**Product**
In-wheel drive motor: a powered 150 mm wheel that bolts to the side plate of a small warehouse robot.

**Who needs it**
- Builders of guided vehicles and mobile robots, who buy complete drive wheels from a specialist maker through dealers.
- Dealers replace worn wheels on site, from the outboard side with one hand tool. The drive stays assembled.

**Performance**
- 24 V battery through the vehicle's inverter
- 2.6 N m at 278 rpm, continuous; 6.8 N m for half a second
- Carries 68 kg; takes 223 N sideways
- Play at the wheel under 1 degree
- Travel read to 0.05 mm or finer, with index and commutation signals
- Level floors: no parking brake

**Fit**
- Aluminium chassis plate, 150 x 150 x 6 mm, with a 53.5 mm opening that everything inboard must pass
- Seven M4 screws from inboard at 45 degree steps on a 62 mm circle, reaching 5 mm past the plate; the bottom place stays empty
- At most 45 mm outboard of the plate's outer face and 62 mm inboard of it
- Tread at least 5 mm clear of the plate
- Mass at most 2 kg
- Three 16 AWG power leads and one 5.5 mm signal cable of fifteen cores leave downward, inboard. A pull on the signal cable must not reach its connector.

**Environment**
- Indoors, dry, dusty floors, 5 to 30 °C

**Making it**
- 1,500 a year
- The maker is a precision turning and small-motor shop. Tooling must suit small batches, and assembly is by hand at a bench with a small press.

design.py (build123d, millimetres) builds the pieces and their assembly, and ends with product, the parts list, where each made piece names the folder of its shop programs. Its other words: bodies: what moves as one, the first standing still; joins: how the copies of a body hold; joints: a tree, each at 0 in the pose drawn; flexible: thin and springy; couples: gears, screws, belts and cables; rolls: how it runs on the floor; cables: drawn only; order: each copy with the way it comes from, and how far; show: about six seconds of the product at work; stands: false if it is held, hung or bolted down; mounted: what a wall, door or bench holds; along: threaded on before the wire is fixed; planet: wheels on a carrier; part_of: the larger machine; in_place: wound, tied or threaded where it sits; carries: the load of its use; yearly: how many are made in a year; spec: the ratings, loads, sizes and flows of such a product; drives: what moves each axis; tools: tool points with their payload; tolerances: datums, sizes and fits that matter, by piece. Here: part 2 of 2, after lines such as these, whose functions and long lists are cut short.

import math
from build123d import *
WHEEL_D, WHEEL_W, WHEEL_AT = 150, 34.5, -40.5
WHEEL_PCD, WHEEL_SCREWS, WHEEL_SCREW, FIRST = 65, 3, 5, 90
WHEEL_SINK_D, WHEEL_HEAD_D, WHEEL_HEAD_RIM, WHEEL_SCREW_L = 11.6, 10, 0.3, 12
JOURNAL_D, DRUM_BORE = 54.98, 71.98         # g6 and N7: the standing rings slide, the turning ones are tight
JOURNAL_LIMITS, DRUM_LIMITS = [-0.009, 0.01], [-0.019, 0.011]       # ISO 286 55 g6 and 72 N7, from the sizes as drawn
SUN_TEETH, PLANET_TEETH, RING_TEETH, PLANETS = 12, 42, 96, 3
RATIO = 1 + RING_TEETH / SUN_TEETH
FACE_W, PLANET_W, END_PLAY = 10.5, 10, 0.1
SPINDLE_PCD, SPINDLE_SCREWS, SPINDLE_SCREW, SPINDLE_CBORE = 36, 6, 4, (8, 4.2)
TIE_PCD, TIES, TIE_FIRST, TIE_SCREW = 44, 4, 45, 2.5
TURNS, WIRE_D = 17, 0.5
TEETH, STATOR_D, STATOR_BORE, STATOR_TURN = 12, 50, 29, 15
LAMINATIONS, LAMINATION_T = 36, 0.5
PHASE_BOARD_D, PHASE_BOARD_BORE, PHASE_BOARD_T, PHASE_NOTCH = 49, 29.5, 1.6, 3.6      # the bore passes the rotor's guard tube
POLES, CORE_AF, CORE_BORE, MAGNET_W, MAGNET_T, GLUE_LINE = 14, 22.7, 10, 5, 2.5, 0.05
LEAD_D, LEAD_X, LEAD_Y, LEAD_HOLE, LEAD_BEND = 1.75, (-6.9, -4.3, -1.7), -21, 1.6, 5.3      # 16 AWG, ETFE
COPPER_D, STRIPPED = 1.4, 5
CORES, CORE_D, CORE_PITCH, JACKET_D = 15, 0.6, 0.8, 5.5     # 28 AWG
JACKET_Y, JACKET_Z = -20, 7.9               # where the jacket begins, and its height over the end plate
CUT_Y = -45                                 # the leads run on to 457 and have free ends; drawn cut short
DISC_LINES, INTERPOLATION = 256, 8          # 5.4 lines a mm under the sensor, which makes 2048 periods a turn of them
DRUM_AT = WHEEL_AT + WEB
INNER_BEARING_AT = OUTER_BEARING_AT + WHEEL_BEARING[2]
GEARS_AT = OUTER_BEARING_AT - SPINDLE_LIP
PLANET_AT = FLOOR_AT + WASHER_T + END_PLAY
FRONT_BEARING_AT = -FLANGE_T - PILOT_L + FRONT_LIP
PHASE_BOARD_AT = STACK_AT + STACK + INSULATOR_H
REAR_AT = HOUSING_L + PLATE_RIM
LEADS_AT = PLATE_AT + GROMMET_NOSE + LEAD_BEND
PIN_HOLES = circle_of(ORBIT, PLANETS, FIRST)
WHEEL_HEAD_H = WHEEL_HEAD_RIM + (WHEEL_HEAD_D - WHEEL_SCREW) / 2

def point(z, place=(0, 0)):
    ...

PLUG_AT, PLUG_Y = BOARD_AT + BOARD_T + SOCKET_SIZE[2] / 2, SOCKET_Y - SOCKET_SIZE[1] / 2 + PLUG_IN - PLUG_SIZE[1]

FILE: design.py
# ---------------------------------------------------------------- product

def copies(name, count, first=1):
    return [f"{name}-{k}" for k in range(first, first + count)]


def made(name, material, finish):
    return {name: {"folder": name.lower().replace(" ", "_"), "material": material, "finish": finish}}


def put(names, side, travel=30):
    return {"put": [names] if isinstance(names, str) else names, "from": side, "travel": travel}


def cable(d, finish, *way):
    return {"d": d, "finish": finish, "through": [["frame", place, heading] for place, heading in way]}


def downward(x, z, *heights):
    return [(point(z, (x, y)), BELOW) for y in heights]


def phase_way(x):
    """From the phase board through the grommet, and down through the end plate's slot."""
    return [(point(PHASE_BOARD_AT + PHASE_BOARD_T, (x, LEAD_Y)), INBOARD), (point(LEADS_AT - LEAD_BEND, (x, LEAD_Y)), INBOARD),
            *downward(x, LEADS_AT, LEAD_Y - LEAD_BEND, CUT_Y + STRIPPED)]


def core_way(k):
    """From its pin of the plug into the jacket."""
    pin, across, deep = (k - CORES // 2) * CORE_PITCH, (k // 3 - 2) * CORE_PITCH, (k % 3 - 1) * CORE_PITCH
    return [*downward(pin, PLUG_AT, PLUG_Y), *downward(across, REAR_AT + JACKET_Z + deep, JACKET_Y)]


def bearing(name, k=1):
    return [f"{name} bearing inner-{k}", f"{name} bearing outer-{k}"]


INBOARD, OUTBOARD, ABOVE, BELOW = [0, -1, 0], [0, 1, 0], [0, 0, 1], [0, 0, -1]
ALUMINIUM, GEAR_STEEL, BEARING_STEEL = "aluminium 6061-T6", "case-hardening steel 16MnCr5", "bearing steel 100Cr6"
CORE_STEEL = "electrical steel M400-50A"
EACH_PLANET, EACH_TOOTH = range(1, PLANETS + 1), range(1, TEETH + 1)
SHEETS = copies("Stator lamination", LAMINATIONS)
RATED_RPM, RATED_NM, PEAK_NM, LOAD_KG, RADIAL_N, AXIAL_N = 278, 2.6, 6.8, 68, 667, 223

product = {
    "name": "Geared traction wheel, 150 mm",
    "yearly": 1500,
    "pieces": {
        **made("Flange", ALUMINIUM, "aluminium"),
        **made("Tread", "rubber", "#c8202a rubber"),        # PTMEG urethane of 70 Shore A, cast and cured on the hub
        **made("Wheel hub", ALUMINIUM, "aluminium"),
        **made("Drum", "steel C45", "#77726f steel"),
        **made("Planet gear", BEARING_STEEL, "steel"),      # its bore is the needles' raceway
        **made("Planet cage", "steel C45", "steel"),
        **made("Ring gear", "alloy steel 42CrMo4", "steel"),    # as sold, 30 HRC: its flanks see 300 MPa at peak torque
        **made("Ring gear spindle", "steel C45", "steel"),
        **made("Bearing spacer", "stainless steel 304", "stainless steel"),
        **made("Bearing shield", ALUMINIUM, "aluminium"),
        **made("Sun shaft", GEAR_STEEL, "steel"),
        **made("Rotor core", "free-cutting steel 11SMnPb30", "steel"),
        **made("Motor housing", ALUMINIUM, "black paint"),
        **made("Stator lamination", CORE_STEEL, "steel"),       # insulated and bonded
        **made("End insulator", "PPS-GF40", "black plastic"),
        **made("Phase board", "FR4", "green plastic"),
        **made("End plate", ALUMINIUM, "aluminium"),
        **made("Lead grommet", "silicone", "black rubber"),
        **made("Encoder hub", ALUMINIUM, "aluminium"),
        **made("Encoder base", "PBT-GF30", "black plastic"),
        **made("Slot seal", "silicone", "black rubber"),
        **made("Encoder board", "FR4", "green plastic"),
        **made("Encoder cap", "PBT-GF30", "#c03436 plastic"),
        "Wheel screw": {"bought": "countersunk screw M5x12 with T25 socket, class 10.9", "material": "steel",
                        "finish": "blackened steel", "grams": 2.2,
                        "threads": [{"male": True, "d": WHEEL_SCREW, "pitch": 0.8, "from": [0, 0, -WHEEL_HEAD_H], "to": [0, 0, -WHEEL_SCREW_L]}]},
        "Centre pin": {"bought": "ISO2338 6x10"},
        "Planet pin": {"bought": "hardened and ground dowel pin ISO 8734 5x20, 60 HRC", "material": BEARING_STEEL, "finish": "steel", "grams": 3},
        "Thrust washer": {"bought": "hardened thrust washer DIN 988 5x10x0.5", "material": "spring steel", "finish": "steel", "grams": 0.2},
        "Needle bearing": {"bought": "needle roller bearing K5x8x10", "material": BEARING_STEEL, "finish": "steel", "grams": 1},
        "Cage screw": {"bought": "ISO10642 M3x20"},
        "Wheel bearing inner": {"bought": "ball bearing 6811-2RS C3 55x72x9", "material": BEARING_STEEL, "finish": "steel", "grams": 28},
        "Wheel bearing outer": {"bought": "ball bearing 6811-2RS C3 55x72x9", "material": BEARING_STEEL, "finish": "steel", "grams": 55},
        "Retaining ring": {"bought": "spiral retaining ring for a 72 bore", "material": "spring steel", "finish": "blackened steel", "grams": 6.5, "flexible": True},
        "Spindle dowel": {"bought": "ISO2338 3x12"},
        "Ring key": {"bought": "ISO2338 2.5x10"},
        "Spindle screw": {"bought": "ISO4762 M4x10"},
        "Magnet": {"bought": "NdFeB N42SH rotor magnet 5x2.5x18", "material": "NdFeB", "finish": "nickel", "grams": 1.6},
        "Magnet sleeve": {"bought": "thin-wall stainless tube 28.3x0.15x18, bore 28.0", "material": "stainless steel 304", "finish": "stainless steel", "grams": 1.9},
        "Front bearing inner": {"bought": "BEARING 608"},
        "Front bearing outer": {"bought": "BEARING 608"},
        "Rear bearing inner": {"bought": "BEARING 626"},
        "Rear bearing outer": {"bought": "BEARING 626"},
        "Rating label": {"bought": "self-adhesive polyester label 26x40", "material": "PET", "finish": "light grey plastic", "grams": 0.15},
        "Slot liner": {"bought": "aramid slot paper 0.2, class H", "material": "aramid paper", "finish": "#e8dcc0 plastic", "grams": 0.06, "flexible": True},
        "Stator coil": {"bought": f"enamelled copper wire {WIRE_D}, class H, {TURNS} turns", "material": "copper", "finish": "copper", "grams": 1.7},
        "Wave washer": {"bought": "wave spring washer for a 19 bearing seat, free height 1.5, 20 N at 0.7", "material": "spring steel", "finish": "blackened steel", "grams": 0.2, "flexible": True},
        "Tie screw": {"bought": "ISO4762 M2.5x45"},
        "Set screw": {"bought": "ISO4026 M2x4"},
        "Code disc": {"bought": f"reflective glass code disc 20x8, {DISC_LINES} lines, index, 7 pole pairs", "material": "glass", "finish": "chrome", "grams": 0.3},
        "Encoder sensor": {"bought": f"reflective optical encoder chip, {INTERPOLATION}-fold interpolation, ABZ and UVW, QFN-24, 5 V 30 mA, 115 C", "material": "epoxy", "finish": "black plastic", "grams": 0.05},
        "Signal socket": {"bought": "keyed 15-way socket DF52-15S-0.8H, 2 A", "material": "LCP", "finish": "#e8dcc0 plastic", "grams": 0.1},
        "Signal plug": {"bought": "keyed 15-way plug DF52-15P-0.8C, 28 AWG", "material": "PBT", "finish": "#e8dcc0 plastic", "grams": 0.1},
        "Cable tie": {"bought": "cable tie 2.5x100, heat-stabilised", "material": "PA6", "finish": "black plastic", "grams": 0.15, "flexible": True},
        "Board screw": {"bought": "ISO7045 M2x12"},
        "Cap screw": {"bought": "ISO7045 M2.5x14", "finish": "blackened steel"},
    },
    "bodies": {
        "frame": ["Flange-1"],
        "wheel": ["Tread-1", "Wheel hub-1", "Centre pin-1", "Drum-1", "Planet cage-1", "Retaining ring-1",
                  *copies("Wheel screw", WHEEL_SCREWS), *copies("Planet pin", PLANETS), *copies("Thrust washer", 2 * PLANETS),
                  *copies("Cage screw", PLANETS), *copies("Wheel bearing outer", 2)],
        "rotor": ["Sun shaft-1", "Rotor core-1", *copies("Magnet", POLES), "Magnet sleeve-1", "Front bearing inner-1",
                  "Rear bearing inner-1", "Encoder hub-1", "Set screw-1", "Code disc-1"],
        # The needles roll round their pin more slowly than the planet turns
        **{f"planet {k}": [f"Planet gear-{k}", f"Needle bearing-{k}"] for k in EACH_PLANET},
    },
    "joins": [
        ["Tread-1", "Wheel hub-1", "overmould"],
        *[[name, "Drum-1", "press"] for name in ("Centre pin-1", *copies("Planet pin", PLANETS), *copies("Wheel bearing outer", 2))],
        *[[name, "Ring gear spindle-1", "press"] for name in ("Spindle dowel-1", "Ring key-1")],
        ["Ring gear-1", "Ring gear spindle-1", "glue"],         # retaining compound
        *[[name, "Sun shaft-1", "press"] for name in ("Rotor core-1", "Front bearing inner-1", "Rear bearing inner-1")],
        *[[name, other, "glue"] for name in copies("Magnet", POLES) for other in ("Rotor core-1", "Magnet sleeve-1")],
        *[[upper, lower, "glue"] for lower, upper in zip(SHEETS, SHEETS[1:])],
        *[[name, "Motor housing-1", "glue"] for name in (*SHEETS, "Rating label-1")],
        # One varnish dip bonds insulators, liners and coils to the stack
        ["End insulator-1", SHEETS[0], "glue"], ["End insulator-2", SHEETS[-1], "glue"],
        *[[f"Slot liner-{k}", f"Stator coil-{k}", "glue"] for k in EACH_TOOTH],
        *[[f"Stator coil-{k}", "Phase board-1", "solder"] for k in EACH_TOOTH],
        *[[f"Stator coil-{k}", "End insulator-2", "glue"] for k in EACH_TOOTH],
        ["Code disc-1", "Encoder hub-1", "glue"],
        ["Signal plug-1", "Signal socket-1", "press"],          # a friction lock that unplugs by hand
        ["Cable tie-1", "Encoder base-1", "tie"],
        ["Encoder sensor-1", "Encoder board-1", "solder"], ["Signal socket-1", "Encoder board-1", "solder"],
    ],
    "joints": [
        {"name": "wheel", "type": "hinge", "on": "frame", "moves": "wheel", "at": point(INNER_BEARING_AT), "axis": OUTBOARD},
        {"name": "rotor", "type": "hinge", "on": "frame", "moves": "rotor", "at": point(FRONT_BEARING_AT), "axis": OUTBOARD},
        *[{"name": f"planet {k}", "type": "hinge", "on": "wheel", "moves": f"planet {k}",
           "at": point(PLANET_AT + PLANET_W / 2, p), "axis": OUTBOARD} for k, p in zip(EACH_PLANET, PIN_HOLES)],
    ],
    "couples": [
        *[{"follows": f"planet {k}", "drive": "wheel", "ratio": -RING_TEETH / PLANET_TEETH,
           "between": [f"Planet gear-{k}", "Ring gear-1"], "planet": True} for k in EACH_PLANET],
        {"follows": "rotor", "drive": "wheel", "ratio": RATIO, "between": ["Sun shaft-1", "Planet gear-1"], "planet": True},
    ],
    "drives": [{"joint": "wheel", "by": [SHEETS[LAMINATIONS // 2], "Magnet-1"], "rated": RATED_NM, "peak": PEAK_NM,
                "speed": 6 * RATED_RPM, "brake": False}],        # at rated torque; 372 rpm at most
    # The payload is the vehicle's weight, which enters at the flange and leaves at the tread
    "tools": [{"on": "Wheel hub-1", "at": point(WHEEL_AT + WHEEL_W / 2), "payload_kg": LOAD_KG}],
    # Rails: 24 V from the vehicle's battery through its inverter, 5.6 A rated, 6.8 A at stall, 17.4 A peak;
    #        5 V from the inverter's feedback port, 0.25 A with all six pairs terminated.
    # Motor: the inverter's outputs U, V, W, three 16 AWG leads through the grommet, phase board, twelve coils in star.
    # Encoder: the inverter's RS-422 inputs, fifteen cores (A, B, index, U, V, W in pairs, 5 V, ground, temperature), keyed
    #        plug, socket, two AM26C31Q line drivers (125 C), sensor.
    # Temperature: the inverter's analogue input, the fifteenth core, a thermistor beside one of the board's screws into the
    #        end plate. The inverter cuts back at 85 C, and its I2t limit allows the peak current for half a second.
    "cables": [
        *[cable(LEAD_D, f"{colour} plastic", *phase_way(x)) for x, colour in zip(LEAD_X, ("black", "white", "red"))],
        *[cable(COPPER_D, "copper", *downward(x, LEADS_AT, CUT_Y + STRIPPED, CUT_Y)) for x in LEAD_X],
        *[cable(CORE_D, "grey plastic", *core_way(k)) for k in range(CORES)],
        cable(JACKET_D, "dark grey plastic", *downward(0, REAR_AT + JACKET_Z, JACKET_Y, CUT_Y)),
    ],
    "tolerances": {
        "Drum": {"features": [{"at": [DRUM_BORE / 2, 0, INNER_BEARING_AT - DRUM_AT], "size": DRUM_LIMITS}]},
        "Ring gear spindle": {"features": [{"at": [JOURNAL_D / 2, 0, INNER_BEARING_AT - GEARS_AT], "size": JOURNAL_LIMITS}]},
    },
    # Every screw goes in with removable threadlocker, which also seals the tapped holes of the greased gear room.
    "order": [
        put("Drum-1", INBOARD),
        put(["Centre pin-1", *copies("Planet pin", PLANETS)], OUTBOARD),
        put(copies("Thrust washer", PLANETS), INBOARD),
        put(copies("Needle bearing", PLANETS), INBOARD),
        put(copies("Planet gear", PLANETS), INBOARD),
        put(copies("Thrust washer", PLANETS, PLANETS + 1), INBOARD),
        put("Planet cage-1", INBOARD),
        put(copies("Cage screw", PLANETS), INBOARD),
        {"group": "spindle", "steps": [
            put("Ring gear spindle-1", INBOARD),
            put(["Spindle dowel-1", "Ring key-1"], INBOARD),
            put("Ring gear-1", OUTBOARD)]},
        put("@spindle", INBOARD),               # turned lightly into mesh, before the bearings are pressed
        put(bearing("Wheel", 1), INBOARD),      # each is pressed by its outer ring, while the inner one slides
        put(bearing("Wheel", 2), INBOARD),
        {"put": ["Retaining ring-1"], "in_place": "wound"},
        put("Bearing spacer-1", INBOARD),       # picked by the depth from the spindle's end to the inner ring
        put("Bearing shield-1", INBOARD),       # slid on flat to flat, so that no force passes the balls
        put("Flange-1", INBOARD),               # it seats on the spindle's end and shuts the shield in, and nips no bearing
        put(copies("Spindle screw", SPINDLE_SCREWS), INBOARD),
        {"group": "rotor", "steps": [
            put("Sun shaft-1", INBOARD),
            put("Rotor core-1", INBOARD, 45),
            *[put(copies("Magnet", POLES)[pole::2], INBOARD, 45) for pole in (0, 1)],       # north, then south
            put("Magnet sleeve-1", INBOARD, 45),
            put(bearing("Front"), OUTBOARD),
            put(bearing("Rear"), INBOARD)]},
        put("@rotor", INBOARD, 40),
        {"group": "stator", "steps": [
            *[put(name, INBOARD) for name in SHEETS],
            put(copies("Slot liner", TEETH), INBOARD),
            put("End insulator-1", OUTBOARD),
            put("End insulator-2", INBOARD),
            {"put": copies("Stator coil", TEETH), "in_place": "wound"},
            put("Phase board-1", INBOARD)]},    # with its leads soldered in; the pegs guide it 4 mm before the tails enter
        {"group": "housing", "steps": [put("Motor housing-1", INBOARD), put("@stator", INBOARD, 50)]},
        # A guard tube of 0.25 wall stands over the rotor. The stator slides down it, its pegs find the flange before the
        # spigot does, and the tube is drawn out through the phase board.
        put("@housing", INBOARD, 55),
        put("Lead grommet-1", INBOARD),         # slid down the soldered leads
        {"group": "end plate", "steps": [put("End plate-1", INBOARD), put("Wave washer-1", OUTBOARD)]},
        put("@end plate", INBOARD),
        put(copies("Tie screw", TIES), INBOARD, 55),
        put("Rating label-1", BELOW),
        {"group": "disc", "steps": [put("Encoder hub-1", INBOARD), put("Code disc-1", INBOARD)]},
        put("@disc", INBOARD),
        put("Encoder base-1", INBOARD),
        {"group": "board", "steps": [put("Encoder board-1", INBOARD), put("Encoder sensor-1", OUTBOARD), put("Signal socket-1", INBOARD)]},
        put("@board", INBOARD),
        put(copies("Board screw", 2), INBOARD),
        put("Set screw-1", ABOVE, 45),          # the commutation is timed here
        put("Slot seal-1", ABOVE),
        put("Signal plug-1", BELOW),
        put("Encoder cap-1", INBOARD),
        put(copies("Cap screw", 2), INBOARD),
        # The tread comes out of its mould bonded to the hub.
        {"group": "wheel", "steps": [put("Wheel hub-1", OUTBOARD), {"put": ["Tread-1"], "in_place": "poured"}]},
        put("@wheel", OUTBOARD, 40),
        put(copies("Wheel screw", WHEEL_SCREWS), OUTBOARD),
        # The fitter's job, once the drive is through the chassis plate: a tied cable could not fold back through the opening.
        {"put": ["Cable tie-1"], "in_place": "tied"},
    ],
    "rolls": {"along": [1, 0, 0], "wheels": [["wheel", "Tread-1"]], "driven_by": "wheel"},
    "show": [{"move": {"wheel": 360}, "seconds": 3}, {"move": {"wheel": 0}, "seconds": 3}],
    "carries": [{"on": ["Tread-1"], "newtons": RADIAL_N, "way": ABOVE}],
    "stands": False,
    "mounted": ["Flange-1"],
    "part_of": "mobile robot",
    "spec": {
        "grams": 1780,
        "size": [WHEEL_D, 96.2, WHEEL_D],
        "mates": [["Flange-1", "PCD 62"], ["Flange-1", "M4"]],
        "volts": 24,
        "watts": 134,
        "loads": [{"on": "Wheel hub-1", "newtons": AXIAL_N, "way": OUTBOARD}, {"joint": "wheel", "newton_metres": PEAK_NM}],
    },
}
